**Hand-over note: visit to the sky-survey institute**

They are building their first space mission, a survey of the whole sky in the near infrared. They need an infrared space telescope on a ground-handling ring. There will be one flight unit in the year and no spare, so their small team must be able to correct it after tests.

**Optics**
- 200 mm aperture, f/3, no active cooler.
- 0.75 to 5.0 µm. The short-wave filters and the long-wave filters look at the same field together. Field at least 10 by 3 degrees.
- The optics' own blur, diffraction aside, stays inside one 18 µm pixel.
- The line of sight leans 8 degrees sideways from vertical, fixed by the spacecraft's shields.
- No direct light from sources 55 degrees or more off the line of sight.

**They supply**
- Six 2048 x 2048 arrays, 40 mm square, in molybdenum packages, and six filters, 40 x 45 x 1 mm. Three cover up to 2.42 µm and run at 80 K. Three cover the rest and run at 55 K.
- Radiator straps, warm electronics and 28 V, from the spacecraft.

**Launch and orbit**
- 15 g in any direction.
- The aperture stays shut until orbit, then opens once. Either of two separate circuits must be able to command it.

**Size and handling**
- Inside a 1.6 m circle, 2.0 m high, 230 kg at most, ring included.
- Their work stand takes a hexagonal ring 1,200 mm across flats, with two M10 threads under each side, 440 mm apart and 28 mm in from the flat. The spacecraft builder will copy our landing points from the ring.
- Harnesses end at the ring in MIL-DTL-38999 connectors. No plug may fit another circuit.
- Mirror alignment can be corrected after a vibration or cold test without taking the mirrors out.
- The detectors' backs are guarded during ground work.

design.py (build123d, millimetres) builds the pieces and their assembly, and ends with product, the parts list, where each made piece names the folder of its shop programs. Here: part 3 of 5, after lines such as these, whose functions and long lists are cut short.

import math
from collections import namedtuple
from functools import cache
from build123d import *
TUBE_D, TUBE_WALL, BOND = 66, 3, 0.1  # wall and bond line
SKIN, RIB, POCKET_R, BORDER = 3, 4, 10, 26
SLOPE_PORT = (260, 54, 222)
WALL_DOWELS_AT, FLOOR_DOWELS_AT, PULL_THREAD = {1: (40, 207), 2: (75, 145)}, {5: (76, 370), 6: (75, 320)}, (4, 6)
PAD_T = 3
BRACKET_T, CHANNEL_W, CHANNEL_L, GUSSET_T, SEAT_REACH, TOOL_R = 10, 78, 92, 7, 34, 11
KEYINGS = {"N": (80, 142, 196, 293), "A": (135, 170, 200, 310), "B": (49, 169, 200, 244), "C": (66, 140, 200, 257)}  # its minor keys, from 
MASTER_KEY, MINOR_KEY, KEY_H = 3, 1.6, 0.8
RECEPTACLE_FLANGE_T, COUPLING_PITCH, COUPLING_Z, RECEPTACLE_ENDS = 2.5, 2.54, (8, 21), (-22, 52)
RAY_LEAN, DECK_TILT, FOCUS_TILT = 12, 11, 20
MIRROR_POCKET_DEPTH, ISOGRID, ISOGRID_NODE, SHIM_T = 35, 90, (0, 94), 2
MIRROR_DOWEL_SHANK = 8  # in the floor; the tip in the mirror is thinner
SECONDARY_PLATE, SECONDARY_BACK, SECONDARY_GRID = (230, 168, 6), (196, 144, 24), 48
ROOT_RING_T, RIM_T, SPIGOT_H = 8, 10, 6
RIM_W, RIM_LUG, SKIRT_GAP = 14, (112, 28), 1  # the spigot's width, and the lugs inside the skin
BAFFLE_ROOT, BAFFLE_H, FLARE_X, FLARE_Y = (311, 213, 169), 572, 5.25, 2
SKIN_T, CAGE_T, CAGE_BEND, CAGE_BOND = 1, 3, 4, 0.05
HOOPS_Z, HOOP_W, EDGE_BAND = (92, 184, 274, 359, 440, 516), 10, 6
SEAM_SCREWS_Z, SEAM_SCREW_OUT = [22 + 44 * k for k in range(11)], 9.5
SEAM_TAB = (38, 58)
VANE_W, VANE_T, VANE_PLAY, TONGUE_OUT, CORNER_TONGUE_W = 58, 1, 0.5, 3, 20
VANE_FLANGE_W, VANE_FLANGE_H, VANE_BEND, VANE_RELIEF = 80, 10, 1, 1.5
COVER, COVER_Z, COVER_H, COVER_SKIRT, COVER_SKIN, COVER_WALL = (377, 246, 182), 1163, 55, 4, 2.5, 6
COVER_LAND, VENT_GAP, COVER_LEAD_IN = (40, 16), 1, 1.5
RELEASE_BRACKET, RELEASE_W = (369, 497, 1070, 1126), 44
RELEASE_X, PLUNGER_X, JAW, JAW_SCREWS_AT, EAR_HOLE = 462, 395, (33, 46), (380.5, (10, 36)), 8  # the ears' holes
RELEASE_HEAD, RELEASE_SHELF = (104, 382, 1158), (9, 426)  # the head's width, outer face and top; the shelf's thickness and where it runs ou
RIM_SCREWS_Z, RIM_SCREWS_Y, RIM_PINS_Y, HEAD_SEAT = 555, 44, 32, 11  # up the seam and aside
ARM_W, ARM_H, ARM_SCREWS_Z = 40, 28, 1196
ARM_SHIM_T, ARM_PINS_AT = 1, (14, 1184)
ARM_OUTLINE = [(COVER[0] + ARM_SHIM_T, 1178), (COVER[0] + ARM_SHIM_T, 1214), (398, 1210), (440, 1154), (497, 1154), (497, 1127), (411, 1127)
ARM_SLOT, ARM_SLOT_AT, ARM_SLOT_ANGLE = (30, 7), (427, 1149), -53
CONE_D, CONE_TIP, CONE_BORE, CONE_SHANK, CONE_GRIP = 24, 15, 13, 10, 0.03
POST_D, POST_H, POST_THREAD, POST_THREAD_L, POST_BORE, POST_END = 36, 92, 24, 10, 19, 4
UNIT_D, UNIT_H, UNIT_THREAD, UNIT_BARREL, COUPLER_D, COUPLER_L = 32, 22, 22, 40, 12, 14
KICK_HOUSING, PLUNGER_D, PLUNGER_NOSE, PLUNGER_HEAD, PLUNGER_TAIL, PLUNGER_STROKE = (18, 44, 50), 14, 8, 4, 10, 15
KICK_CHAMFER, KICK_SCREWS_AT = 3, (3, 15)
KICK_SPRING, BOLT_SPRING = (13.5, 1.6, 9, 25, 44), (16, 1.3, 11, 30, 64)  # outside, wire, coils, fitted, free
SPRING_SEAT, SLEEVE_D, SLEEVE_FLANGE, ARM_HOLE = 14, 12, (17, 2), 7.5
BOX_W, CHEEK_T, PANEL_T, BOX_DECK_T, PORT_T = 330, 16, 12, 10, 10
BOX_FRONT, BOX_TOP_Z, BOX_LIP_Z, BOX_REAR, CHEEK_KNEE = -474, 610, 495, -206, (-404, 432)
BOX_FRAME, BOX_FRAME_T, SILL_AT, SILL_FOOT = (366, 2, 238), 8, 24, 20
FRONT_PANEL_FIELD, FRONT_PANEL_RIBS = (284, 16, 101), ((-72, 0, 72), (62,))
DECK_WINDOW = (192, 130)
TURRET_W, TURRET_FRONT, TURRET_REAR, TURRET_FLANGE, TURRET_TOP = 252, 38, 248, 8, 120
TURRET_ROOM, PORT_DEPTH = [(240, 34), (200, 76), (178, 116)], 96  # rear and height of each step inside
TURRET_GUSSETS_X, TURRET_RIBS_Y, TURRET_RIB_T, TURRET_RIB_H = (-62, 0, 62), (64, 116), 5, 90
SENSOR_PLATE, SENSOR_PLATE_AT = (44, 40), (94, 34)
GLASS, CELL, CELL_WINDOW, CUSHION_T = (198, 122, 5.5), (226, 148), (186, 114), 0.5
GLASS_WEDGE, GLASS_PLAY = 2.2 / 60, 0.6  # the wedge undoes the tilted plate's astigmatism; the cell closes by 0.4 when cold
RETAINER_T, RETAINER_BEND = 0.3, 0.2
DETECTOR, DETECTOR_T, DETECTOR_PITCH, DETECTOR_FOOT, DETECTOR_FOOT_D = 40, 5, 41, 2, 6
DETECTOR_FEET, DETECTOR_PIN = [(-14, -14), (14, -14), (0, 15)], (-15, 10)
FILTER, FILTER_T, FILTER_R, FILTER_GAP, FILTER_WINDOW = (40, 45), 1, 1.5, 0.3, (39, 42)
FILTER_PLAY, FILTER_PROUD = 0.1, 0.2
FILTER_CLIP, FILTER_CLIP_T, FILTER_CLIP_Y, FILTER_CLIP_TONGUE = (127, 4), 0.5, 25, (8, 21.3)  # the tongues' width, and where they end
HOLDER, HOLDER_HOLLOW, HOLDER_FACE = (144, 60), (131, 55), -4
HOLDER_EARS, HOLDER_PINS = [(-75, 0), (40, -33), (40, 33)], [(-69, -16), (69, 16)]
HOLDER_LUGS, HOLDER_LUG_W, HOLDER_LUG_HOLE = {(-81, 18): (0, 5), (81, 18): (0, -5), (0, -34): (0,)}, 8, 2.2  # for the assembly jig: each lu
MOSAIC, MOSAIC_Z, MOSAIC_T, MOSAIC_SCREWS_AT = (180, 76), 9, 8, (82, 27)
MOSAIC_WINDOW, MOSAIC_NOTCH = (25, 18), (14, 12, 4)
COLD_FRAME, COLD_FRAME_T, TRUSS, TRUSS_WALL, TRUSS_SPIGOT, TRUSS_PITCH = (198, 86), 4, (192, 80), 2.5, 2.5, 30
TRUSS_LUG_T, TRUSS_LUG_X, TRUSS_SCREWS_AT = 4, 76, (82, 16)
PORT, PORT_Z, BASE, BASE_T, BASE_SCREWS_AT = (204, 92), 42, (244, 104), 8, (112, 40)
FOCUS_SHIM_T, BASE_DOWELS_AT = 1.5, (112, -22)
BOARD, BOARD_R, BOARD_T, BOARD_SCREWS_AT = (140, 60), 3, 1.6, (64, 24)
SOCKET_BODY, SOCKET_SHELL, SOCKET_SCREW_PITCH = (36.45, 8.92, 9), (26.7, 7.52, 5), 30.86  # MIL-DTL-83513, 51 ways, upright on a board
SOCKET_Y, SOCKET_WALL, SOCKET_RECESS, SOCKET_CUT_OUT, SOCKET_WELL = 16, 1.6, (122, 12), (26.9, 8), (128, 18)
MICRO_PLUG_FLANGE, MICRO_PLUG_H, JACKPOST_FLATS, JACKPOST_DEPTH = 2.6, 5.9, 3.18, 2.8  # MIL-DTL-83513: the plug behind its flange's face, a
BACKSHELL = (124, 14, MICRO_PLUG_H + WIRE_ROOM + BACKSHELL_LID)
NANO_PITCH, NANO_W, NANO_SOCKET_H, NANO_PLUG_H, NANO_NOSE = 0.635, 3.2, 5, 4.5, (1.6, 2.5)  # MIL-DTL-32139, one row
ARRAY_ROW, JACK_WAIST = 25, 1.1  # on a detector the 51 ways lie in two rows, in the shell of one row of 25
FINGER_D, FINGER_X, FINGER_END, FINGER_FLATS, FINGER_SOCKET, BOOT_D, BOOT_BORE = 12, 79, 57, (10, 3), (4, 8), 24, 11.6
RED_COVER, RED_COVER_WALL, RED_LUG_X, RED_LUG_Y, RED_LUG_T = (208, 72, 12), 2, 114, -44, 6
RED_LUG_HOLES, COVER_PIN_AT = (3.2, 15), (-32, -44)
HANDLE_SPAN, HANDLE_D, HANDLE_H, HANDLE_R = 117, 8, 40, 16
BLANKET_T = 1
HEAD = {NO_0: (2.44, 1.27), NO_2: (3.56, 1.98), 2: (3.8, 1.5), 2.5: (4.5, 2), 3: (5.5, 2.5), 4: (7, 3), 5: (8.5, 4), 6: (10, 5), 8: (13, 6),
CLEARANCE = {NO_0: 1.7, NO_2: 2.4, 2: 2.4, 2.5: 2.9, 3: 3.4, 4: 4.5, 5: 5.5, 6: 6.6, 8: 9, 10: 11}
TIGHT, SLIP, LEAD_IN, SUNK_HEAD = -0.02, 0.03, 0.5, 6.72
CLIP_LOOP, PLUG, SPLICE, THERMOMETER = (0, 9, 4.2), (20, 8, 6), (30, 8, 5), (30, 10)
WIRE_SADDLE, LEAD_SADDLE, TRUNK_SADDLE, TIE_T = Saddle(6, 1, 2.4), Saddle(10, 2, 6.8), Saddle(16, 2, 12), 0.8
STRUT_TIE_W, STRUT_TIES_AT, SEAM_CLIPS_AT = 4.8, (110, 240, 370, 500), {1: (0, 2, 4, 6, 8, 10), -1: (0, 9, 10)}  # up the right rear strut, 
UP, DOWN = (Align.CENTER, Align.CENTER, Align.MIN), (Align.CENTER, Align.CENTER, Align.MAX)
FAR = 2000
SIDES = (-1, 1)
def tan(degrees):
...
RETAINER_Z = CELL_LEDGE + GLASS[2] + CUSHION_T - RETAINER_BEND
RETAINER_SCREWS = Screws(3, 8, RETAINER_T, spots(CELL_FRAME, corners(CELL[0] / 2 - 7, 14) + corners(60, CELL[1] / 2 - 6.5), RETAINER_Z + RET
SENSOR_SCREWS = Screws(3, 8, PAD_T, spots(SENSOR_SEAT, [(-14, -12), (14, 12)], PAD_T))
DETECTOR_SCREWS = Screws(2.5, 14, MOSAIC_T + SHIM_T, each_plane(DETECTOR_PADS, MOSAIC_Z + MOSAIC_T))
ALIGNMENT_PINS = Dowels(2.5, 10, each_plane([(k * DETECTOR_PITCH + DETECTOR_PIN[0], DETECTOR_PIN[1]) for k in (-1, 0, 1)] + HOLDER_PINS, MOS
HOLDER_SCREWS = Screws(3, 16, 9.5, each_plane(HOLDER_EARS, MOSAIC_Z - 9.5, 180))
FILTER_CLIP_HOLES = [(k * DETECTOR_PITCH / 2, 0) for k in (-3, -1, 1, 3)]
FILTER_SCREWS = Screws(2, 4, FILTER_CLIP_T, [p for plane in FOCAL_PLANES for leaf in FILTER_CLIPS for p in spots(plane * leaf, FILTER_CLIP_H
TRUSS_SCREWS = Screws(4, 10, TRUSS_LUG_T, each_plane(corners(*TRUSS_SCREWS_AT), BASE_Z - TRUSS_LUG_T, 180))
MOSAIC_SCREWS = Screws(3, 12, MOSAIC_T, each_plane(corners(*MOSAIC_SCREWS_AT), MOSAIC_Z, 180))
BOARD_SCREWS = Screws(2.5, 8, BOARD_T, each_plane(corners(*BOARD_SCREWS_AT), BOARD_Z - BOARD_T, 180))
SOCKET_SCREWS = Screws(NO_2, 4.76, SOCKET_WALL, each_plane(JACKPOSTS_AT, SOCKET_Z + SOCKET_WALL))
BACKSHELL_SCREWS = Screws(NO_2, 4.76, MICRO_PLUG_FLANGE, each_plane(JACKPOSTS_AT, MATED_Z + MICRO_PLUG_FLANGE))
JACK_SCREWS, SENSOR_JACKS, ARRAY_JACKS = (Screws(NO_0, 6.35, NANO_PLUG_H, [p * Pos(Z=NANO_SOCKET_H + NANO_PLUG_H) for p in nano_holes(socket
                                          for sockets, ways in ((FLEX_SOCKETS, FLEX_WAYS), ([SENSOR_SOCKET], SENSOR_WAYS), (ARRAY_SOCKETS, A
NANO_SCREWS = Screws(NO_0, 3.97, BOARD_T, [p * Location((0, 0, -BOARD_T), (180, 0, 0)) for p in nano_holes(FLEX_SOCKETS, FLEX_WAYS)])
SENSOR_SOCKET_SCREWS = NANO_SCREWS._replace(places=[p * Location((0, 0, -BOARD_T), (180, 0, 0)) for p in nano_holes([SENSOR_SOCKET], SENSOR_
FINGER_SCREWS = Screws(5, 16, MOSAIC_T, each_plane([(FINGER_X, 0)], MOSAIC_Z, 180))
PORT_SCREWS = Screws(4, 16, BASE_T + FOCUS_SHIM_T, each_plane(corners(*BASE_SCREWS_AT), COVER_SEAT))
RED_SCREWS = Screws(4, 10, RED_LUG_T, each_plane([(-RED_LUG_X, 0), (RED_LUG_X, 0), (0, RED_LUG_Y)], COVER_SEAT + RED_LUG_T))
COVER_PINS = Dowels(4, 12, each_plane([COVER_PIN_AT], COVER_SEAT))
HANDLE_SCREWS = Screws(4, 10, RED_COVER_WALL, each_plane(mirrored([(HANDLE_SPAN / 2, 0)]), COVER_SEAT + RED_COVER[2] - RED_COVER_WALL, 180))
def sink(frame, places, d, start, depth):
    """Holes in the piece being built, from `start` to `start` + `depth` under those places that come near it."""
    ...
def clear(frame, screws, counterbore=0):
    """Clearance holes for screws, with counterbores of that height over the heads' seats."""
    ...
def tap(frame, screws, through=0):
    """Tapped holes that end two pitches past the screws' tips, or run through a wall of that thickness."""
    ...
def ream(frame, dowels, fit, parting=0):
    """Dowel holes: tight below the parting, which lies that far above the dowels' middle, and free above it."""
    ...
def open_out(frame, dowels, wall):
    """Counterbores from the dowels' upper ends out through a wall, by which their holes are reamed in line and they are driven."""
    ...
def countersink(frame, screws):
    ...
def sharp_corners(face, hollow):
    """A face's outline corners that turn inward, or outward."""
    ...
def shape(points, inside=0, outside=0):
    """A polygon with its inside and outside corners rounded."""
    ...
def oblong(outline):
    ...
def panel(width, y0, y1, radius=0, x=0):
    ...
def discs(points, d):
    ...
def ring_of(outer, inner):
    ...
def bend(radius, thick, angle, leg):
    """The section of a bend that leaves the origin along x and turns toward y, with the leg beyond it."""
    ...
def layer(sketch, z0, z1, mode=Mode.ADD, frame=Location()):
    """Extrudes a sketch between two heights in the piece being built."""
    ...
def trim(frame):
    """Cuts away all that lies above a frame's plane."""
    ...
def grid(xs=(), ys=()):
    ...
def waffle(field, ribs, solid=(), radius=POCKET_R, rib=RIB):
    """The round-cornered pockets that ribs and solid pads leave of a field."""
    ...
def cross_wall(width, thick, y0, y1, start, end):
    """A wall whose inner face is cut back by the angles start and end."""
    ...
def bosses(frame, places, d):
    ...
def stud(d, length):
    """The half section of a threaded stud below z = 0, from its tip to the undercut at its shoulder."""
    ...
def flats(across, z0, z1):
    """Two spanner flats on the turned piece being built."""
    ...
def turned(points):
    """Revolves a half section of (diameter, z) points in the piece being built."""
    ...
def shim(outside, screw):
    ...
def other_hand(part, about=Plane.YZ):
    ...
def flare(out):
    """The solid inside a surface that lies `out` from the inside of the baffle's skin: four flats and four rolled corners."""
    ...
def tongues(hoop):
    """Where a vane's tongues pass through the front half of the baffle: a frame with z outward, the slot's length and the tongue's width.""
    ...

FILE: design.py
def vane_bend_x(k):
    """Where the bend of a vane's end flange starts."""
    return baffle_at(HOOPS_Z[k] + VANE_BEND + VANE_T, -VANE_BEND - VANE_T - BOND)[0]


def vane_plate(k):
    """A vane without its flanges."""
    z, (w, d, r) = HOOPS_Z[k], baffle_at(HOOPS_Z[k])
    rim, tips = (Pos(Z=-z) * flare(out).intersect(Plane.XY.offset(z)).faces()[0] for out in (-VANE_PLAY, TONGUE_OUT))
    with BuildSketch() as plan:
        for frame, _, width in tongues(z):
            add(panel(width, -FAR, FAR, 0, frame.position.X))
        add(tips, mode=Mode.INTERSECT)
        add(rim)
        add(oblong((w - VANE_W, d - VANE_W, r - VANE_W)), mode=Mode.SUBTRACT)
        for half in HALVES:
            add(half * panel(10, -VANE_FLANGE_W / 2, VANE_FLANGE_W / 2, 0, vane_bend_x(k) + 5), mode=Mode.SUBTRACT)
        with Locations(*corners(vane_bend_x(k) + 5 - VANE_RELIEF, (VANE_FLANGE_W + VANE_RELIEF) / 2)):
            SlotOverall(10, VANE_RELIEF, mode=Mode.SUBTRACT)
    with BuildPart() as plate:
        layer(plan.sketch, 0, VANE_T)
    return plate.part


def make_vane(k):
    """A black ring behind each hoop, which shades the wall below it. Twelve tongues are potted in slots through skin and hoop,
    and a flange at either end is bonded across the seam."""
    with BuildPart() as vane:
        add(vane_plate(k))
        for half in HALVES:
            layer(bend(VANE_BEND, VANE_T, 90 - FLARE_X, VANE_FLANGE_H), -VANE_FLANGE_W / 2, VANE_FLANGE_W / 2, frame=half * Location((vane_bend_x(k), 0, 0), (90, 0, 0)))
    return vane.part


def make_rim_ring():
    """Bonded into the skin, and screwed and pinned to the release brackets by a lug at either end, which lies against the skin."""
    frame, spigot, (width, depth) = BAFFLE * Pos(Z=BAFFLE_H), grown(baffle_at(BAFFLE_H - SPIGOT_H), -0.3), RIM_LUG
    with BuildPart() as lugs:
        layer(panel(RIM_W, -width / 2, width / 2, 0, spigot[0] - RIM_W / 2), -depth, 0)
        trim(within(frame, HEAD_SEATS[0]) * Pos(Z=-CAGE_T - CAGE_IN))
        mirror(about=Plane.YZ)
    with BuildPart() as ring:
        layer(oblong(grown(COVER, -COVER_SKIRT - SKIRT_GAP)), 0, RIM_T)
        chamfer(ring.edges().group_by(Axis.Z)[-1], COVER_LEAD_IN)
        layer(oblong(spigot), -SPIGOT_H, 0)
        layer(oblong(grown(spigot, -RIM_W)), -SPIGOT_H, RIM_T, Mode.SUBTRACT)
        add(lugs.part)
        tap(frame, RIM_SCREWS, through=RIM_W)
        sink(frame, RIM_PINS.places, RIM_PINS.d + TIGHT, 0, RIM_PINS.length)
    return ring.part


def make_seam_tab():
    """Carries the plug where the left release lead is parted."""
    width, height = SEAM_TAB
    pitch = SEAM_SCREWS_Z[2] - SEAM_SCREWS_Z[1]
    with BuildPart() as tab:
        layer(panel(width, -height / 2, height / 2, 3, width / 2 - 6), 0, SEAM_TAB_T)
        layer(panel(12, -pitch / 2 + 8, pitch / 2 - 8, 3, 13), 0, SEAM_TAB_T, Mode.SUBTRACT)
        layer(discs([(x, s * pitch / 2) for x in (0, width - 13) for s in SIDES], CLEARANCE[SEAM_SCREWS.d]), 0, SEAM_TAB_T, Mode.SUBTRACT)
    return tab.part


# ---------------------------------------------------------------- dust cover and release
def make_dust_cover():
    """It rests on the rim by four lands; between them the telescope's air leaves over the rim and down inside the skirt."""
    seat, (width, depth) = BAFFLE_Z + BAFFLE_H + RIM_T - COVER_Z, COVER_LAND
    ends = [panel(2 * depth, -width / 2, width / 2, 0, s * COVER[0]) for s in SIDES]
    sides = [panel(width, s * COVER[1] - depth, s * COVER[1] + depth) for s in SIDES]
    with BuildPart() as cover:
        layer(oblong(COVER), 0, COVER_H)
        layer(oblong(grown(COVER, -COVER_SKIRT)), 0, seat, Mode.SUBTRACT)
        chamfer(cover.faces().sort_by(Axis.Z)[0].inner_wires()[0].edges(), COVER_LEAD_IN)
        layer(waffle(oblong(grown(COVER, -COVER_SKIRT)), [], ends + sides, TOOL_R), seat, seat + VENT_GAP, Mode.SUBTRACT)
        layer(waffle(oblong(grown(COVER, -COVER_WALL)), grid((-186, 0, 186), (0,)), ends + sides, TOOL_R, 3), seat, COVER_H - COVER_SKIN, Mode.SUBTRACT)
        tap(SIGHT * Pos(Z=COVER_Z), ARM_SCREWS)
        ream(SIGHT * Pos(Z=COVER_Z), ARM_PINS, TIGHT)
    return cover.part


def make_cover_arm():
    with BuildPart() as arm:
        layer(shape([(x - RELEASE_X, z - RELEASE_BRACKET[3] - ARM_H) for x, z in ARM_OUTLINE], inside=3.5), -ARM_W / 2, ARM_W / 2, frame=Rot(90, 0, 0))
        with BuildSketch(Plane.XZ):
            with Locations((ARM_SLOT_AT[0] - RELEASE_X, ARM_SLOT_AT[1] - RELEASE_BRACKET[3] - ARM_H)):
                SlotOverall(*ARM_SLOT, rotation=ARM_SLOT_ANGLE)
        extrude(amount=ARM_W, both=True, mode=Mode.SUBTRACT)
        clear(ARM_TOP[0], first_half(ARM_SCREWS), counterbore=30)
        ream(ARM_TOP[0], first_half(ARM_PINS), SLIP)
        open_out(ARM_TOP[0], first_half(ARM_PINS), ARM_W)
        for d, depth in ((POST_THREAD, SPRING_SEAT), (ARM_HOLE, ARM_H)):
            Cylinder(d / 2, depth, align=DOWN, mode=Mode.SUBTRACT)
        layer(discs([(0, 0)], CONE_D + TIGHT), -ARM_H, CONE_SHANK - ARM_H, Mode.SUBTRACT)
    return arm.part


def make_arm_shim():
    """Ground to the gap that is left when the cover lies on the rim and the arm's cone in its cup."""
    with BuildPart() as plate:
        layer(panel(ARM_W, ARM_OUTLINE[0][1] - ARM_SCREWS_Z, ARM_OUTLINE[1][1] - ARM_SCREWS_Z, 1), 0, ARM_SHIM_T)
        clear(ARM_SEATS[0] * Pos(0, ARM_SCREWS_Z), first_half(ARM_SCREWS))
        sink(ARM_SEATS[0] * Pos(0, ARM_SCREWS_Z), first_half(ARM_PINS).places, CLEARANCE[ARM_PINS.d], -ARM_SHIM_T, ARM_SHIM_T)
    return plate.part


def make_arm_cone():
    """All that touches across the parting: PTFE-coated steel in the bracket's hard-anodised cup. It finds the seat and takes the launch's shear,
    at 45 degrees cannot wedge, and hides the whole coupler once that is drawn up."""
    shank, tip = CONE_D + CONE_GRIP, (CONE_TIP - CONE_D) / 2
    with BuildPart() as cone:
        turned([(CONE_BORE, tip), (CONE_TIP, tip), (shank, CONE_GRIP / 2), (shank, CONE_SHANK - LEAD_IN), (shank - 1, CONE_SHANK), (CONE_BORE, CONE_SHANK)])
    return cone.part


def make_bolt_catcher():
    with BuildPart() as post:
        turned([(POST_BORE, -POST_THREAD_L), *stud(POST_THREAD, POST_THREAD_L), (POST_D, 0), (POST_D, POST_H - 1), (POST_D - 2, POST_H),
                (0, POST_H), (0, POST_H - POST_END), (POST_BORE, POST_H - POST_END)])
    return post.part


def make_bolt_sleeve():
    bore, length, (flange, thick) = CLEARANCE[HOLD_DOWN_BOLTS.d], BOLT_SPRING[3], SLEEVE_FLANGE
    with BuildPart() as sleeve:
        turned([(bore, 0), (SLEEVE_D - 1, 0), (SLEEVE_D, LEAD_IN), (SLEEVE_D, length), (flange, length), (flange, length + thick), (bore, length + thick)])
    return sleeve.part


def make_release_bracket():
    """Carries the release unit. Its wide head, screwed and pinned through cage and skin to the rim ring, takes the cover's shear across the seam;
    the seam's ears, clamped below, are loaded only in their own plane."""
    (inner, outer, low, high), (width, face, top), (thick, toe) = RELEASE_BRACKET, RELEASE_HEAD, RELEASE_SHELF
    body, root = panel(outer - inner, -RELEASE_W / 2, RELEASE_W / 2, 4, (inner + outer) / 2 - RELEASE_X), inner - 10
    side = [(x - RELEASE_X, y) for x, y in ((root, width / 2), (face, width / 2), (toe, RELEASE_W / 2))]
    with BuildSketch() as shelf:
        add(body)
        add(shape(side + [(x, -y) for x, y in side[::-1]]))
        fillet(sharp_corners(shelf.face(), True), POCKET_R)
    with BuildPart() as bracket:
        layer(body, 0, high - low)
        layer(panel(2 * (JAW[0] + 1), -RELEASE_W, CAGE_T, 6.5, inner - RELEASE_X), 0, high - low, Mode.SUBTRACT)
        layer(shelf.sketch, high - low - thick, high - low)
        layer(panel(face - root, -width / 2, width / 2, 0, (root + face) / 2 - RELEASE_X), high - low, top - low)
        trim(within(RELEASE[0], HEAD_SEATS[0]) * Rot(180, 0, 0))
        for d, depth in ((UNIT_THREAD, UNIT_BARREL + 3), (COUPLER_D + 2, high - low)):
            Cylinder(d / 2, depth, align=UP, mode=Mode.SUBTRACT)
        with Locations((0, 0, high - low)):
            Cone(0, CONE_D / 2, CONE_D / 2, align=DOWN, mode=Mode.SUBTRACT)
        tap(RELEASE[0], first_half(RELEASE_SCREWS), through=RELEASE_W / 2)
        tap(RELEASE[0], first_half(KICK_SCREWS))
        clear(RELEASE[0], first_half(RIM_SCREWS), counterbore=HEAD_SEAT)
        sink(RELEASE[0], first_half(RIM_PINS).places, RIM_PINS.d + SLIP, -RIM_PINS.length, RIM_PINS.length)
    return bracket.part


def make_release_jaw():
    """Squeezes both ears of the seam against the bracket."""
    width, height = JAW
    with BuildPart() as jaw:
        layer(panel(width, 0, height, 3, RELEASE_BRACKET[0] + width / 2 - JAW_SCREWS_AT[0]), 0, RELEASE_W / 2 - CAGE_T)
        clear(JAWS[0], first_half(RELEASE_SCREWS), counterbore=7)
    return jaw.part


def make_plunger_housing():
    """Narrow and chamfered, so that arm and skirt pass it even if the cover leaves at a tilt."""
    width, depth, height = KICK_HOUSING
    with BuildPart() as housing:
        layer(panel(width, -depth / 2, depth / 2, KICK_CHAMFER + 1), 0, height)
        chamfer(housing.edges().group_by(Axis.Z)[-1], KICK_CHAMFER)
        for d, length in ((PLUNGER_D + SLIP, KICK_SPRING[3] + PLUNGER_HEAD + PLUNGER_STROKE), (PLUNGER_NOSE + 0.2, height)):
            Cylinder(d / 2, length, align=UP, mode=Mode.SUBTRACT)
        clear(KICK[0], first_half(KICK_SCREWS), counterbore=height)
    return housing.part


def make_plunger():
    head, top = PLUNGER_D - 0.05, ARM_OUTLINE[0][1] - RELEASE_BRACKET[3] - KICK_SPRING[3]
    with BuildPart() as plunger:
        turned([(0, -PLUNGER_TAIL), (PLUNGER_NOSE - 1, -PLUNGER_TAIL), (PLUNGER_NOSE, LEAD_IN - PLUNGER_TAIL), (PLUNGER_NOSE, 0), (head, 0),
                (head, PLUNGER_HEAD - LEAD_IN), (head - 1, PLUNGER_HEAD), (PLUNGER_NOSE, PLUNGER_HEAD), (PLUNGER_NOSE, top - 1), (PLUNGER_NOSE - 2, top), (0, top)])
    return plunger.part


def coil(outside, wire, coils, fitted, free):
    with BuildPart() as spring:
        turned([(outside - 2 * wire, 0), (outside, 0), (outside, fitted), (outside - 2 * wire, fitted)])
    return spring.part


def make_kick_spring():
    return coil(*KICK_SPRING)


def make_bolt_spring():
    return coil(*BOLT_SPRING)


def make_release_unit():
    with BuildPart() as unit:
        turned([(0, -UNIT_H), (UNIT_D - 2, -UNIT_H), (UNIT_D, 1 - UNIT_H), (UNIT_D, 0), (UNIT_THREAD, 0), (UNIT_THREAD, UNIT_BARREL),
                (COUPLER_D + 0.1, UNIT_BARREL), (COUPLER_D + 0.1, UNIT_BARREL - COUPLER_L), (0, UNIT_BARREL - COUPLER_L)])
    return unit.part


def make_release_coupler():
    """The unit's split spool holds it against the bolt's preload until the fuse wire is burnt."""
    with BuildPart() as coupler:
        turned([(HOLD_DOWN_BOLTS.d, 0), (COUPLER_D, 0), (COUPLER_D, -COUPLER_L), (HOLD_DOWN_BOLTS.d, -COUPLER_L)])
    return coupler.part


# ---------------------------------------------------------------- focal plane box
def make_box_frame():
    with BuildPart() as frame:
        layer(ring_of(panel(*BOX_FRAME, 4), panel(*SLOPE_PORT, 30)), -BOX_FRAME_T, 0)
        clear(BOX_BASE, FRAME_SCREWS)
        clear(BOX_BASE, FOOTING_SCREWS, counterbore=BOX_FRAME_T)
        ream(BOX_BASE, BOX_DOWELS, TIGHT, BOX_FRAME_T / 2)
    return frame.part


@cache
def make_right_cheek():
    frame = CHEEK[1]
    outline = [(BOX_FRONT, BOX_TOP_Z), (BOX_FRONT, BOX_LIP_Z), CHEEK_KNEE, SILL, BOX_REAR_FOOT, BOX_REAR_TOP]
    field = shape([(BOX_FRONT + 18, BOX_TOP_Z - 22), (BOX_FRONT + 18, 526), (-345, 426), (BOX_REAR - 18, 498), (BOX_REAR - 18, BOX_REAR_TOP[1] - 15)])
    ribs = [Location((BOX_FRONT, BOX_TOP_Z), -DECK_TILT) * line for line in grid((80, 142, 204), (-70, -122))]
    with BuildPart() as cheek:
        layer(shape(outline, inside=TOOL_R), -CHEEK_T, 0)
        layer(waffle(field, ribs, radius=6.5, rib=3), SKIN - CHEEK_T, 0, Mode.SUBTRACT)
        clear(frame, CHEEK_SCREWS)
        tap(frame, TURRET_SCREWS)
        tap(frame, FOOTING_SCREWS)
        ream(frame, BOX_DOWELS, SLIP, BOX_FRAME_T / 2)
        ream(frame, CHEEK_DOWELS, SLIP, -CHEEK_DOWEL_SUNK)
        ream(frame, TURRET_DOWELS, TIGHT)
    return cheek.part


def make_left_cheek():
    return other_hand(make_right_cheek(), Plane.XY)


def make_front_panel():
    buttons = BUTTON_SCREWS._replace(places=[BUTTON_SCREWS.places[-1], *OVAL_SCREWS.places[1:]])
    with BuildPart() as wall:
        cross_wall(PANEL_W, PANEL_T, 0, BOX_TOP_Z - BOX_LIP_Z, 0, DECK_TILT)
        layer(waffle(panel(*FRONT_PANEL_FIELD), grid(*FRONT_PANEL_RIBS), [bosses(FRONT_PANEL, buttons.places + LAND_SCREWS.places, 12)], 6.5), SKIN - PANEL_T, 0, Mode.SUBTRACT)
        tap(FRONT_PANEL, BOX_EDGE_SCREWS["front"])
        tap(FRONT_PANEL, TURRET_SCREWS)
        tap(FRONT_PANEL, buttons)
        tap(FRONT_PANEL, PANEL_TAB_SCREWS)
        clear(FRONT_PANEL, LAND_SCREWS)
    return wall.part


def make_rear_panel():
    length = BOX_REAR_TOP[1] - BOX_REAR_FOOT[1]
    with BuildPart() as wall:
        cross_wall(PANEL_W, PANEL_T, 0, length, -DECK_TILT, -SLOPE_ANGLE)
        layer(waffle(panel(PANEL_W - 32, 14, length - 6), grid(range(-90, 91, 45)), radius=6.5), SKIN - PANEL_T, 0, Mode.SUBTRACT)
        tap(REAR_PANEL, BOX_EDGE_SCREWS["rear"])
        tap(REAR_PANEL, TURRET_SCREWS)
    return wall.part


def port_outline(radius):
    return panel(PORT[0], -PORT[1] / 2, PORT[1] / 2, radius)


def port_plate_side():
    sill, heel = (tuple(within(PORT_PLATE, TELESCOPE * Pos(0, *p)).position)[1:] for p in (SILL, step(SILL, SLOPE_ANGLE, SILL_FOOT)))
    edge, inner_face = TURRET_TOP / 2, Plane(within(PORT_PLATE, FRONT_PANEL * Pos(Z=-PANEL_T)))
    land = [(Axis((0, 0, z), (0, 1, 0)).intersect(inner_face).Y, z) for z in (0, -PORT_T)]
    return [land[0], (edge, 0), sill, heel, (edge + 10, -PORT_T), land[1]]


def make_port_plate():
    """The slanted seat of the short-wave focal plane. A land shuts light-tight on the front panel, and a sill on the box frame."""
    with BuildPart() as plate:
        layer(shape(port_plate_side()), -PANEL_W / 2, PANEL_W / 2, frame=Plane.YZ.location)
        layer(port_outline(7), -PORT_T, 0, Mode.SUBTRACT)
        tap(PORT_PLATE, PORT_SCREWS._replace(places=PORT_SCREWS.places[4:]), through=PORT_T)
        tap(PORT_PLATE, BOX_EDGE_SCREWS["port"])
        tap(PORT_PLATE, LAND_SCREWS)
        ream(PORT_PLATE, first_half(CHEEK_DOWELS), TIGHT, -CHEEK_DOWEL_SUNK)
        ream(PORT_PLATE, PLANE_DOWELS, TIGHT, -PLANE_DOWEL_PROUD)
    return plate.part


def make_dichroic_deck():
    width, depth = DECK_WINDOW
    with BuildPart() as deck:
        layer(panel(PANEL_W, PANEL_T + 3, BOX_TOP_L - PANEL_T - 1), -BOX_DECK_T, 0)
        layer(panel(width, CELL_Y + 2 - depth / 2, CELL_Y + 2 + depth / 2, 24), -BOX_DECK_T, 0, Mode.SUBTRACT)
        layer(waffle(panel(PANEL_W - 36, PANEL_T + 10, CELL_Y - depth / 2 - 10), grid((-66, 0, 66))), SKIN - BOX_DECK_T, 0, Mode.SUBTRACT)
        tap(BOX_TOP, BOX_EDGE_SCREWS["deck"])
        tap(BOX_TOP, CELL_SCREWS, through=BOX_DECK_T)
        ream(BOX_TOP, CHEEK_DOWELS, TIGHT, -CHEEK_DOWEL_SUNK)
    return deck.part


def glass_outline(by=0):
    return oblong(grown((GLASS[0] / 2, GLASS[1] / 2, 24), by))


def make_dichroic_cell():
    with BuildPart() as cell:
        layer(oblong((CELL[0] / 2, CELL[1] / 2, 20)), 0, RETAINER_Z)
        layer(oblong((CELL_WINDOW[0] / 2, CELL_WINDOW[1] / 2, 20)), 0, RETAINER_Z, Mode.SUBTRACT)
        layer(glass_outline(GLASS_PLAY), CELL_LEDGE - CUSHION_T, RETAINER_Z, Mode.SUBTRACT)
        clear(CELL_FRAME, CELL_SCREWS, counterbore=RETAINER_Z)
        tap(CELL_FRAME, RETAINER_SCREWS)
    return cell.part


def make_dichroic():
    with BuildPart() as glass:
        layer(glass_outline(), 0, GLASS[2] + 1)
        trim(GLASS_BACK)
    return glass.part


def cushion(outside):
    with BuildPart() as ring:
        layer(ring_of(glass_outline(outside), glass_outline(-5)), 0, CUSHION_T)
    return ring.part


def make_glass_cushion():
    """Stuck on the dichroic's margin, flush with its edge, so that nothing reaches the cell's wall, warm or cold."""
    return cushion(0)


def make_retainer_cushion():
    return cushion(-2.5)


def make_dichroic_retainer():
    """A leaf that its screws bend over the narrow cushion: it presses with about 170 N, whose friction holds the silicon
    at twice the launch's load, and lets the cell shrink round it."""
    with BuildPart() as retainer:
        layer(ring_of(oblong((CELL[0] / 2, CELL[1] / 2, 20)), glass_outline(-5)), 0, RETAINER_T)
        clear(CELL_FRAME * Pos(Z=RETAINER_Z), RETAINER_SCREWS)
    return retainer.part


TURRET_PORT = within(BOX_TOP, FOCAL_PLANES[0] * Pos(Z=PORT_Z))
TURRET_FLANKS = [along((s * (BOX_W / 2 - 2), 0, TURRET_FLANGE + 4), (s * 160, 0, BOX_W / 2 - 2 - TURRET_W / 2), (0, 1, 0)) for s in SIDES]


def turret_side():
    """The turret from the side: up its back, over the port and down the front gussets."""
    front, rear = (tuple((TURRET_PORT * Pos(0, y)).position)[1:] for y in (-TURRET_TOP / 2, BASE[1] / 2))
    eave = front[1] + (TURRET_FRONT - front[0]) * tan(FOCUS_TILT + DECK_TILT)
    return [(13, 0), (TURRET_REAR, 0), (TURRET_REAR, 40), rear, (TURRET_FRONT, eave), (TURRET_FRONT, eave - 12), (13, TURRET_FLANGE + 4)]


def turret_room(rear):
    return panel(TURRET_W - 16, TURRET_FRONT + 8, rear, TOOL_R)


def make_turret():
    """Closes the box, and holds the long-wave focal plane on its slanted top."""
    base, half, r = TURRET_FLANGE, TURRET_W / 2, 6.5
    with BuildPart() as tower:
        layer(shape(turret_side()), 2 - BOX_W / 2, BOX_W / 2 - 2, frame=Plane.YZ.location)
        for flank in TURRET_FLANKS:
            trim(flank)
        bays = zip((-40, *(y + TURRET_RIB_T / 2 for y in TURRET_RIBS_Y)), (*(y - TURRET_RIB_T / 2 for y in TURRET_RIBS_Y), 300))
        with BuildSketch() as side_pockets:
            for y0, y1 in bays:
                add(panel(y1 - y0, base, 300, r, (y0 + y1) / 2))
            add(panel(100, TURRET_RIB_H, 300, r, TURRET_RIBS_Y[0] - 2))
        for s in SIDES:
            layer(side_pockets.sketch, *sorted((s * half, s * BOX_W)), Mode.SUBTRACT, Plane.YZ.location)
        bays = zip((-200, *(x + TURRET_RIB_T / 2 for x in TURRET_GUSSETS_X)), (*(x - TURRET_RIB_T / 2 for x in TURRET_GUSSETS_X), 200))
        with BuildSketch() as front_pockets:
            for x0, x1 in bays:
                add(panel(x1 - x0, base, 300, r, (x0 + x1) / 2))
        layer(front_pockets.sketch, 8 - TURRET_FRONT, 0, Mode.SUBTRACT, Rot(90, 0, 0))
        with BuildSketch() as sensor_boss:
            add(front_pockets.sketch)
            add(shape([(TURRET_GUSSETS_X[2], 0), (half - 6, 0), (half - 6, 2 * SENSOR_PLATE_AT[1] - 8), (TURRET_GUSSETS_X[2], 2 * SENSOR_PLATE_AT[1] - 8)]), mode=Mode.SUBTRACT)
            fillet([v for v in sensor_boss.vertices() if TURRET_GUSSETS_X[2] < v.X < half and v.Y < 100], r)
        layer(sensor_boss.sketch, -TURRET_FRONT, 0, Mode.SUBTRACT, Rot(90, 0, 0))
    with BuildPart() as turret:
        layer(panel(BOX_W, 0, BOX_TOP_L, 3), 0, base)
        add(tower.part)
        for y, z in TURRET_ROOM:
            layer(turret_room(y), 0, z, Mode.SUBTRACT)
        layer(port_outline(TOOL_R), -PORT_DEPTH, 0, Mode.SUBTRACT, TURRET_PORT)
        clear(BOX_TOP, TURRET_SCREWS)
        tap(BOX_TOP, first_half(PORT_SCREWS))
        ream(BOX_TOP, first_half(PLANE_DOWELS), TIGHT, -PLANE_DOWEL_PROUD)
        ream(BOX_TOP, TURRET_DOWELS, SLIP)
        tap(BOX_TOP, SENSOR_SCREWS)
    return turret.part


def make_sensor_plate():
    with BuildPart() as plate:
        layer(panel(SENSOR_PLATE[0], -SENSOR_PLATE[1] / 2, SENSOR_PLATE[1] / 2, 2), 0, PAD_T)
        countersink(SENSOR_SEAT, SENSOR_SCREWS)
    return plate.part


# ---------------------------------------------------------------- focal planes
PLANE = FOCAL_PLANES[0]


def plate_outline(size, radius, by=0):
    return oblong(grown((size[0] / 2, size[1] / 2, radius), by))

def make_detector():
    """A 2048 x 2048 HgCdTe array, its face at the focus, on three feet. It goes on without its flex, which is plugged into its back through the mosaic plate."""
    with BuildPart() as detector:
        Box(DETECTOR, DETECTOR, DETECTOR_T, align=UP)
        add(Pos(Z=DETECTOR_T) * make_nano_socket(ARRAY_ROW))
        layer(discs(DETECTOR_FEET, DETECTOR_FOOT_D), DETECTOR_T, DETECTOR_T + DETECTOR_FOOT)
        layer(discs(DETECTOR_FEET, DETECTOR_SCREWS.d), 1.5, DETECTOR_T + DETECTOR_FOOT, Mode.SUBTRACT)
        layer(discs([DETECTOR_PIN], ALIGNMENT_PINS.d + SLIP), 2, DETECTOR_T, Mode.SUBTRACT)
    return detector.part


def make_filter():
    with BuildPart() as glass:
        layer(plate_outline(FILTER, FILTER_R), -FILTER_T, 0)
    return glass.part


def make_filter_clip():
    """Its three tongues press the filters' ends on their ledges with 5 N each, and let the holder shrink round them."""
    (width, tip), (length, depth) = FILTER_CLIP_TONGUE, FILTER_CLIP
    with BuildPart() as leaf:
        layer(plate_outline((length, depth), 1.5), 0, FILTER_CLIP_T)
        for place in ROW:
            layer(panel(width, tip - FILTER_CLIP_Y, 0, 0.5), 0, FILTER_CLIP_T, frame=place)
        layer(discs(FILTER_CLIP_HOLES, CLEARANCE[FILTER_SCREWS.d] - 0.2), 0, FILTER_CLIP_T, Mode.SUBTRACT)
    return leaf.part


def make_detector_shim():
    return shim(DETECTOR_FOOT_D, DETECTOR_SCREWS.d)


def make_filter_holder():
    with BuildSketch() as plan:
        add(plate_outline(HOLDER, 2))
        with Locations(*HOLDER_EARS):
            RectangleRounded(14, 13, 3)
        fillet(sharp_corners(plan.face(), True), 3.2)
    with BuildSketch() as face:
        add(plan.sketch)
        for x, y in HOLDER_LUGS:
            with Locations(Location((x, y), 0 if x else 90) * Pos(-math.copysign(HOLDER_LUG_W, x or y), 0)):
                SlotCenterToCenter(2 * HOLDER_LUG_W, HOLDER_LUG_W)
        fillet(sharp_corners(face.face(), True), 3.2)
    with BuildPart() as holder:
        layer(plan.sketch, HOLDER_FACE, MOSAIC_Z)
        layer(face.sketch, HOLDER_FACE, FILTER_CLIP_Z)
        layer(discs([(x + aside, y) for (x, y), holes in HOLDER_LUGS.items() for aside in holes], HOLDER_LUG_HOLE), HOLDER_FACE, FILTER_CLIP_Z, Mode.SUBTRACT)
        layer(plate_outline(HOLDER_HOLLOW, 3.2), FILTER_CLIP_Z, MOSAIC_Z, Mode.SUBTRACT)
        for place in ROW:
            layer(plate_outline(FILTER, FILTER_R, FILTER_PLAY), -FILTER_GAP - FILTER_T, 0, Mode.SUBTRACT, place)
            layer(plate_outline(FILTER_WINDOW, 1.5), HOLDER_FACE, 0, Mode.SUBTRACT, place)
        clear(PLANE, first_half(HOLDER_SCREWS), counterbore=6)
        tap(PLANE, first_half(FILTER_SCREWS), through=FILTER_CLIP_Z - HOLDER_FACE)
        ream(PLANE, ALIGNMENT_PINS._replace(places=ALIGNMENT_PINS.places[3:5]), SLIP, -1.5)
    return holder.part


def make_mosaic_plate():
    with BuildPart() as plate:
        layer(plate_outline(MOSAIC, 6), MOSAIC_Z, MOSAIC_Z + MOSAIC_T)
        for place in ROW:
            layer(plate_outline(MOSAIC_WINDOW, 3.2), MOSAIC_Z, MOSAIC_Z + MOSAIC_T, Mode.SUBTRACT, place)
        for s in SIDES:
            layer(plate_outline(MOSAIC_NOTCH, 3.2), MOSAIC_Z, MOSAIC_Z + MOSAIC_NOTCH[2], Mode.SUBTRACT, Pos(0, s * MOSAIC[1] / 2))
        clear(PLANE, first_half(DETECTOR_SCREWS))
        clear(PLANE, first_half(MOSAIC_SCREWS))
        tap(PLANE, first_half(HOLDER_SCREWS), through=MOSAIC_T)
        ream(PLANE, first_half(ALIGNMENT_PINS), TIGHT, -1.5)
        clear(PLANE, first_half(FINGER_SCREWS))
    return plate.part


TRUSS_Z = MOSAIC_Z + MOSAIC_T + COLD_FRAME_T


def truss_spigot():
    return plate_outline(TRUSS, 8, -TRUSS_WALL - BOND)


def between_lugs(by=0):
    return plate_outline((2 * TRUSS_LUG_X, TRUSS[1] - 2 * TRUSS_WALL), 5.5, by)


def make_cold_frame():
    """It shrinks as the mosaic plate does, and the board comes out through it."""
    with BuildPart() as frame:
        layer(plate_outline(COLD_FRAME, 10), TRUSS_Z - COLD_FRAME_T, TRUSS_Z)
        layer(truss_spigot(), TRUSS_Z, TRUSS_Z + TRUSS_SPIGOT)
        layer(plate_outline((MOSAIC[0] - 6, 42), 6.5), 0, PORT_Z, Mode.SUBTRACT)
        layer(plate_outline(BOARD, 4.5, 2), 0, PORT_Z, Mode.SUBTRACT)
        tap(PLANE, first_half(MOSAIC_SCREWS), through=COLD_FRAME_T + TRUSS_SPIGOT)
    return frame.part


def make_isolator():
    """An open truss, through which little heat reaches the detectors. It is bonded to the cold frame, which shrinks about as it does,
    and screwed by four lugs to the base, which shrinks more."""
    low, high = TRUSS_Z + TRUSS_SPIGOT + 0.5, BASE_Z - TRUSS_LUG_T - 0.5
    with BuildPart() as truss:
        layer(plate_outline(TRUSS, 8), TRUSS_Z, BASE_Z)
        layer(plate_outline(TRUSS, 8, -TRUSS_WALL), TRUSS_Z, BASE_Z - TRUSS_LUG_T, Mode.SUBTRACT)
        layer(between_lugs(), TRUSS_Z, BASE_Z, Mode.SUBTRACT)
        layer(plate_outline((TRUSS[0] - 2 * TRUSS_WALL - 8, FINGER_D + 6), 5.5), TRUSS_Z, BASE_Z, Mode.SUBTRACT)
        for plane, count in ((Plane.XZ, 9), (Plane.YZ, 3)):
            with BuildSketch(plane):
                for k in range(count):
                    x, (base, tip) = (k - count // 2) * (TRUSS_PITCH / 2 + 2.5), (low, high) if k % 2 else (high, low)
                    add(shape([(x - TRUSS_PITCH / 2 + 1, base), (x + TRUSS_PITCH / 2 - 1, base), (x, tip)], outside=1.6))
            extrude(amount=TRUSS[0], both=True, mode=Mode.SUBTRACT)
        clear(PLANE, first_half(TRUSS_SCREWS))
    return truss.part


def make_plane_base():
    """The sockets hang under a well, which leaves their plugs room under the red cover. That cover's holes are blind, so none is open in flight."""
    with BuildPart() as base:
        layer(plate_outline(BASE, 6), BASE_Z, COVER_SEAT)
        layer(between_lugs(-BOND), BASE_Z - TRUSS_SPIGOT, BASE_Z)
        layer(discs(corners(*BOARD_SCREWS_AT), 6), BOARD_Z, BASE_Z)
        layer(plate_outline(SOCKET_RECESS, 3.2), BASE_Z - TRUSS_SPIGOT, SOCKET_Z, Mode.SUBTRACT, Pos(0, SOCKET_Y))
        layer(plate_outline(SOCKET_WELL, 3.2), SOCKET_Z + SOCKET_WALL, COVER_SEAT, Mode.SUBTRACT, Pos(0, SOCKET_Y))
        for place in ROW:
            layer(plate_outline(SOCKET_CUT_OUT, 2.2), 0, COVER_SEAT, Mode.SUBTRACT, place * Pos(0, SOCKET_Y))
        layer(discs([(FINGER_X, 0)], FINGER_D + 3), 0, COVER_SEAT, Mode.SUBTRACT)
        for screws in (PORT_SCREWS, SOCKET_SCREWS):
            clear(PLANE, first_half(screws))
        for screws in (RED_SCREWS, BOARD_SCREWS):
            tap(PLANE, first_half(screws))
        tap(PLANE, first_half(TRUSS_SCREWS), through=BASE_T)
        ream(PLANE, first_half(PLANE_DOWELS), SLIP, -PLANE_DOWEL_PROUD)
        ream(PLANE, first_half(COVER_PINS), TIGHT)
    return base.part


def make_focus_shim():
    """Ground to suit, it sets one focal plane's focus and tilt without moving the other."""
    with BuildPart() as plate:
        layer(ring_of(plate_outline(BASE, 6), port_outline(7)), 0, FOCUS_SHIM_T)
        layer(discs(corners(*BASE_SCREWS_AT) + mirrored([BASE_DOWELS_AT]), CLEARANCE[PORT_SCREWS.d]), 0, FOCUS_SHIM_T, Mode.SUBTRACT)
    return plate.part


def make_finger_boot():
    """Black cloth, drawn tight over the cold finger: it shuts the gap round that against light, and passes little heat."""
    with BuildPart() as boot:
        layer(ring_of(discs([(0, 0)], BOOT_D), discs([(0, 0)], BOOT_BORE)), 0, BLANKET_T)
    return boot.part


def make_bias_board():
    with BuildPart() as board:
        layer(plate_outline(BOARD, BOARD_R), 0, BOARD_T)
        layer(discs(corners(*BOARD_SCREWS_AT), 2.7), 0, BOARD_T, Mode.SUBTRACT)
        for screws in (NANO_SCREWS, SENSOR_SOCKET_SCREWS):
            clear(PLANE * Location((0, 0, BOARD_Z), (180, 0, 0)), first_half(screws))
    return board.part


def make_cold_finger():
    """Leads the detectors' heat out to the radiator's strap."""
    length, (d, depth), (across, flat) = FINGER_END - MOSAIC_Z - MOSAIC_T, FINGER_SOCKET, FINGER_FLATS
    with BuildPart() as finger:
        turned([(0, 0), (FINGER_D - 1, 0), (FINGER_D, LEAD_IN), (FINGER_D, length - LEAD_IN), (FINGER_D - 1, length),
                (d, length), (d, length - depth), (0, length - depth)])
        flats(across, length - flat, length)
        tap(PLANE * Pos(FINGER_X, 0, MOSAIC_Z + MOSAIC_T), first_half(FINGER_SCREWS))
    return finger.part


def dee(size, radius, by=0):
    """A connector's keyed outline, whose ends slant by 10 degrees."""
    long, half = size[0] / 2 + by, size[1] / 2 + by
    short = long - 2 * half * tan(10)
    return shape([(-long, half), (long, half), (short, -half), (-short, -half)], outside=radius + by)


def make_socket():
    """Micro-D socket to MIL-DTL-83513, from the face of its flange; its tails are soldered into the bias board."""
    with BuildPart() as socket:
        layer(plate_outline(SOCKET_BODY, 1), -SOCKET_BODY[2], 0)
        layer(ring_of(dee(SOCKET_SHELL, 2), dee(SOCKET_SHELL, 2, -0.6)), 0, SOCKET_SHELL[2])
        layer(discs(mirrored([(SOCKET_SCREW_PITCH / 2, 0)]), SOCKET_SCREWS.d), -SOCKET_SCREWS.length, 0, Mode.SUBTRACT)
    return socket.part


def make_jackpost(screws):
    """MIL-DTL-83513/5, for a socket behind a panel: it holds the socket, and takes the plug's jack screw."""
    height = SOCKET_SHELL[2] - SOCKET_WALL
    with BuildPart() as post:
        with BuildSketch():
            RegularPolygon(JACKPOST_FLATS / 2, 6, major_radius=False, rotation=30)
        extrude(amount=height)
        Cylinder(screws.d / 2, screws.length, align=DOWN)
        layer(discs([(0, 0)], screws.d), height - JACKPOST_DEPTH, height, Mode.SUBTRACT)
    return post.part


def make_harness_end(turns):
    """Three Micro-D plugs in one backshell, from the face of their flanges. The wires turn over the plugs and leave at one end."""
    with BuildPart() as end:
        layer(plate_outline(BACKSHELL, 2), 0, BACKSHELL[2])
        for place, turn in zip(ROW, turns):
            layer(dee(SOCKET_SHELL, 2, -0.75), 0.3 - SOCKET_SHELL[2], 0, frame=place * Rot(0, 0, turn))
        frame, screws = PLANE * Pos(0, SOCKET_Y, MATED_Z), first_half(BACKSHELL_SCREWS)
        clear(frame, screws)
        sink(frame, screws.places, HEAD[screws.d][0] + 0.5, -BACKSHELL[2], BACKSHELL[2])
    return end.part


def nano_body(ways, height, hole):
    """A Nano-D connector to MIL-DTL-32139 in the piece being built, with the holes for its two jack screws."""
    layer(plate_outline((nano_screw_pitch(ways) + 2.7, NANO_W), 0.4), 0, height)
    layer(discs(mirrored([(nano_screw_pitch(ways) / 2, 0)]), hole), 0, height, Mode.SUBTRACT)


def nano_nose(ways, by=0):
    return dee(((ways + 1.5) * NANO_PITCH, NANO_NOSE[0]), 0.3, by)


def make_nano_socket(ways):
    """Its two holes are tapped right through: for the plug's jack screws, and for the screws that hold it to the board."""
    with BuildPart() as socket:
        nano_body(ways, NANO_SOCKET_H, JACK_SCREWS.d)
        layer(nano_nose(ways, 0.05), NANO_SOCKET_H - NANO_NOSE[1] - 0.2, NANO_SOCKET_H, Mode.SUBTRACT)
    return socket.part


def make_nano_plug(ways):
    with BuildPart() as plug:
        nano_body(ways, NANO_PLUG_H, JACK_WAIST + 0.15)
        layer(nano_nose(ways), -NANO_NOSE[1], 0)
    return plug.part


def make_jack_screw(screws):
    """Captive in its plug by its waist, it jacks the plug out as well as in."""
    with BuildPart() as screw:
        add(make_screw(screws))
        layer(ring_of(discs([(0, 0)], 2 * screws.d), discs([(0, 0)], JACK_WAIST)), -screws.grip - 0.1, 0, Mode.SUBTRACT)
    return screw.part


def make_red_cover():
    """Guards a focal plane's back on the ground, and comes off before the radiator's strap goes on."""
    (length, width, height), wall = RED_COVER, RED_COVER_WALL
    with BuildSketch() as plan:
        add(plate_outline((length, width), 8))
        add(panel(2 * RED_LUG_X + 14, -9, 9, 4))
        add(panel(46, RED_LUG_Y - 6, 0, 3))
        fillet(sharp_corners(plan.face(), True), 3.2)
    with BuildPart() as cover:
        layer(plan.sketch, 0, RED_LUG_T)
        layer(plate_outline((length, width), 8), RED_LUG_T, height)
        layer(plate_outline((length, width), 9, -wall), 0, height - wall, Mode.SUBTRACT)
        layer(panel(length + 10, 17, 27), 0, 6, Mode.SUBTRACT)  # way out for the harness
        clear(PLANE * Pos(Z=COVER_SEAT), first_half(RED_SCREWS))
        clear(PLANE * Pos(Z=COVER_SEAT), first_half(HANDLE_SCREWS))
        layer(discs(mirrored([(RED_LUG_HOLES[1], RED_LUG_Y)]), RED_LUG_HOLES[0]), 0, RED_LUG_T, Mode.SUBTRACT)
    return cover.part


def make_handle():
    with BuildPart() as handle:
        with BuildLine(Plane.XZ) as path:
            FilletPolyline((-HANDLE_SPAN / 2, 0), (-HANDLE_SPAN / 2, HANDLE_H), (HANDLE_SPAN / 2, HANDLE_H), (HANDLE_SPAN / 2, 0), radius=HANDLE_R)
        sweep(discs([(-HANDLE_SPAN / 2, 0)], HANDLE_D), path.line)
        layer(discs(mirrored([(HANDLE_SPAN / 2, 0)]), HANDLE_SCREWS.d), 0, 11, Mode.SUBTRACT)
    return handle.part


# ---------------------------------------------------------------- standard parts
def make_screw(screws):
    """ISO 4762."""
    d, (head, key) = screws.d, HEAD[screws.d]
    with BuildPart() as screw:
        turned([(0, -screws.length), (0.8 * d, -screws.length), (d, 0.1 * d - screws.length), (d, 0), (head, 0), (head, 0.9 * d), (head - 0.2 * d, d), (0, d)])
        with BuildSketch(Plane.XY.offset(d)):
            RegularPolygon(key / 2, 6, major_radius=False)
        extrude(amount=-0.55 * d, mode=Mode.SUBTRACT)
    return screw.part


def make_sunk_screw(screws):
    """ISO 10642."""
    d = screws.d
    with BuildPart() as screw:
        turned([(0, -screws.length), (0.8 * d, -screws.length), (d, 0.1 * d - screws.length), (d, (d - SUNK_HEAD) / 2), (SUNK_HEAD, 0), (0, 0)])
        with BuildSketch():
            RegularPolygon(1, 6, major_radius=False)
        extrude(amount=-1.3, mode=Mode.SUBTRACT)
    return screw.part


def make_dowel(dowels):
    """ISO 2338."""
    d, length = dowels.d, dowels.length
    with BuildPart() as pin:
        turned([(0, 0), (0.8 * d, 0), (d, 0.1 * d), (d, length - 0.1 * d), (0.8 * d, length), (0, length)])
    return pin.part


def make_pull_dowel(dowels):
    """ISO 8733: a thread to draw it by, and a flat that lets the air out of a blind hole."""
    d, depth = PULL_THREAD
    with BuildPart() as pin:
        add(make_dowel(dowels))
        layer(discs([(0, 0)], d), dowels.length - depth, dowels.length, Mode.SUBTRACT)
        layer(panel(dowels.d, dowels.d / 2 - 0.15, dowels.d), 0, dowels.length, Mode.SUBTRACT)
    return pin.part


def make_mirror_dowel(dowels):
    """Drawn from outside by its thread. To shift the mirror sideways, one with its tip turned off centre takes its place."""
    shank, tip, length, (d, depth) = MIRROR_DOWEL_SHANK, dowels.d, dowels.length, PULL_THREAD
    shoulder = (length - SHIM_T) / 2
    with BuildPart() as pin:
        turned([(0, 0), (shank - 1, 0), (shank, LEAD_IN), (shank, shoulder - LEAD_IN), (shank - 1, shoulder), (tip, shoulder),
                (tip, length - LEAD_IN), (tip - 1, length), (0, length)])
        layer(discs([(0, 0)], d), 0, depth, Mode.SUBTRACT)
    return pin.part


def make_washer():
    """ISO 7089 M10."""
    with BuildPart() as washer:
        turned([(10.5, 0), (20, 0), (20, WASHER_T), (10.5, WASHER_T)])
    return washer.part


def make_nut():
    """DIN 980V M4: all metal, since nylon lets go in the cold."""
    with BuildPart() as nut:
        with BuildSketch():
            RegularPolygon(3.5, 6, major_radius=False)
        extrude(amount=3)
        turned([(0, 3), (6.8, 3), (5.4, NUT_H), (0, NUT_H)])
        Cylinder(SEAM_SCREWS.d / 2, NUT_H, align=UP, mode=Mode.SUBTRACT)
    return nut.part


def make_clip(screw):
    _, y, z = CLIP_LOOP
    with BuildPart() as clip:
        layer(panel(9, -5, y, 2), 0, 1)
        layer(discs([(y, z)], 2 * z), -4.5, 4.5, frame=Plane.YZ.location)
        layer(discs([(y, z)], 2 * z - 1.6), -4.5, 4.5, Mode.SUBTRACT, Plane.YZ.location)
        layer(discs([(0, 0)], CLEARANCE[screw]), 0, 1, Mode.SUBTRACT)
    return clip.part


def make_saddle(saddle):
    side, height, bore = saddle
    with BuildPart() as base:
        layer(plate_outline((side, side), 1), 0, height)
        layer(ring_of(discs([(0, height + bore / 2)], bore + 2 * TIE_T), discs([(0, height + bore / 2)], bore)), -side / 6, side / 6, frame=Plane.YZ.location)
    return base.part


def make_strut_tie():
    """Round a strut and the four trunks that lie on it."""
    tube, bundle = TUBE_D / 2, TRUNK_SADDLE.bore / 2
    lean = math.degrees(math.asin((tube - bundle) / (tube + bundle)))
    with BuildPart() as tie:
        for by, mode in ((TIE_T, Mode.ADD), (0, Mode.SUBTRACT)):
            with BuildSketch(Plane.YZ) as loop:
                add(discs([(0, -tube)], 2 * (tube + by)))
                add(discs([(0, bundle)], 2 * (bundle + by)))
                side = [step((0, -tube), lean, tube + by), step((0, bundle), lean, bundle + by)]
                add(shape(side + [(-y, z) for y, z in side[::-1]]))
            extrude(loop.sketch, STRUT_TIE_W / 2, both=True, mode=mode)
        layer(plate_outline((STRUT_TIE_W + 3, 7), 1), 2 * bundle + TIE_T / 2, 2 * bundle + 5)
    return tie.part


def make_earth_lug():
    with BuildPart() as lug:
        layer(discs([(0, 0)], 10), 0, 1)
        layer(panel(5, 0, 10), 0, 1)
        layer(discs([(0, 2.6)], 5), -18, -8, frame=Rot(90, 0, 0))
        layer(discs([(0, 0)], 4.3), 0, 1, Mode.SUBTRACT)
    return lug.part


def make_thermometer():
    with BuildPart() as sensor:
        layer(plate_outline(THERMOMETER, 1), 0, 1)
        layer(plate_outline((14, 7), 1), 1, 4)
    return sensor.part


def make_foil_patch():
    with BuildPart() as patch:
        layer(plate_outline((30, 13), 1), 0, 0.5)
    return patch.part


def make_corner_patch():
    radius = BAFFLE_ROOT[2] + SKIN_T
    with BuildPart() as patch:
        layer(ring_of(discs([(0, -radius)], 2 * radius + 1), discs([(0, -radius)], 2 * radius)), -7, 7, frame=Rot(90, 0, 0))
        Box(26, 14, 10, mode=Mode.INTERSECT)
    return patch.part


def make_block(size, radius=1):
    """A small bought part that is bonded on: a plug, a switch, a magnet or a heater."""
    with BuildPart() as block:
        layer(plate_outline(size, radius), 0, size[2])
    return block.part


def keys(circuit, play=0):
    """The five keys on a plug's barrel, or the ways for them."""
    with BuildSketch() as plan:
        for angle in (0, *KEYINGS[circuit.keying]):
            add(Rot(0, 0, angle) * panel((MINOR_KEY if angle else MASTER_KEY) + 2 * play, circuit.shell.body / 2 - 1, circuit.shell.body / 2 + 0.35 + KEY_H + play))
    return plan.sketch


def make_receptacle(circuit):
    """MIL-DTL-38999/20, wall mounting, with its backshell."""
    shell, low, (floor, mouth), body = circuit.shell, RECEPTACLE_ENDS[0], COUPLING_Z, circuit.shell.body
    with BuildPart() as receptacle:
        turned([(0, low), (body - 8, low), (body, low + 8), (body, 0), (shell.thread, 0), (shell.thread, mouth), (body + 1, mouth), (body + 1, floor), (0, floor)])
        layer(plate_outline((shell.flange, shell.flange), 3), 0, RECEPTACLE_FLANGE_T)
        layer(discs(corners(shell.screw_pitch / 2, shell.screw_pitch / 2), 3.25), 0, RECEPTACLE_FLANGE_T, Mode.SUBTRACT)
        layer(keys(circuit, 0.15), floor, mouth, Mode.SUBTRACT)
    return receptacle.part


def make_harness_plug(circuit):
    """MIL-DTL-38999/26, with its self-locking coupling nut and its backshell."""
    shell, high, (floor, mouth), body = circuit.shell, RECEPTACLE_ENDS[1], COUPLING_Z, circuit.shell.body
    with BuildPart() as plug:
        turned([(0, floor + 0.3), (body + 0.7, floor + 0.3), (body + 0.7, mouth), (shell.thread, mouth), (shell.thread, floor), (shell.nut, floor),
                (shell.nut, 31), (shell.nut - 4, 33), (body, 33), (body, 42), (14, high), (0, high)])
        layer(keys(circuit), floor + 0.3, mouth)
    return plug.part


# ---------------------------------------------------------------- assembly
def fitted(screws, make=make_screw):
    screw = make(screws)
    return [place * screw for place in screws.places]


def pinned(dowels, make=make_dowel):
    pin = make(dowels)
    return [place * Pos(Z=-dowels.length / 2) * pin for place in dowels.places]


def copies(part, places):
    return [place * part for place in places]


def in_planes(part, *places):
    return [plane * place * part for plane in FOCAL_PLANES for place in places or [Location()]]


THERMOMETERS = [on_baffle(BAFFLE_H - 29, SKIN_T) * Pos(10, 0), MIRROR["secondary"] * Location((0, 0, SECONDARY_BACK[2]), (0, 0, 180)),
                SENSOR_SEAT * Location((0, 0, PAD_T), (0, 0, 40)), *[plane * MOSAIC_SENSOR for plane in FOCAL_PLANES]]
LEAD_SPLICE = on_baffle(HOOPS_Z[5], CAGE_IN + CAGE_T) * Pos(100, 0)
FOIL_PATCH = on_baffle(HOOPS_Z[3], CAGE_IN + CAGE_T)
CORNER_PATCHES = [on_baffle(z, SKIN_T, angle) for z, angle in ((BAFFLE_H - 30, 41), (398, 47))]
LEAD_PLUGS = [*[place * Location((-47, 0, 0), (180, 0, 0)) for place in RELEASE], SEAM_TAB_AT * Location((25.5, 0, 0), (180, 0, -90))]
EARTH_LUGS = [place * Rot(0, 0, turn) for place, turn in zip(under(EARTH_SCREWS, 1), (-65, 0))]
HOOP_TOP = on_baffle(HOOPS_Z[5], CAGE_IN + CAGE_T)
CHEEK_RIBS = CHEEK[1] * Location((BOX_FRONT, BOX_TOP_Z), -DECK_TILT)
STRUT_TIES = [LOWER_SEAT["right rear"] * along((0, -TUBE_D / 2, run), (0, -1, 0), (0, 0, 1)) for run in STRUT_TIES_AT]


def rib_crossing(side, node, way):
    """On a side wall, with x turned `way` degrees up from the rear."""
    return on_side(side, crossings([node]))[0] * Rot(0, 0, way if side > 0 else 180 - way)
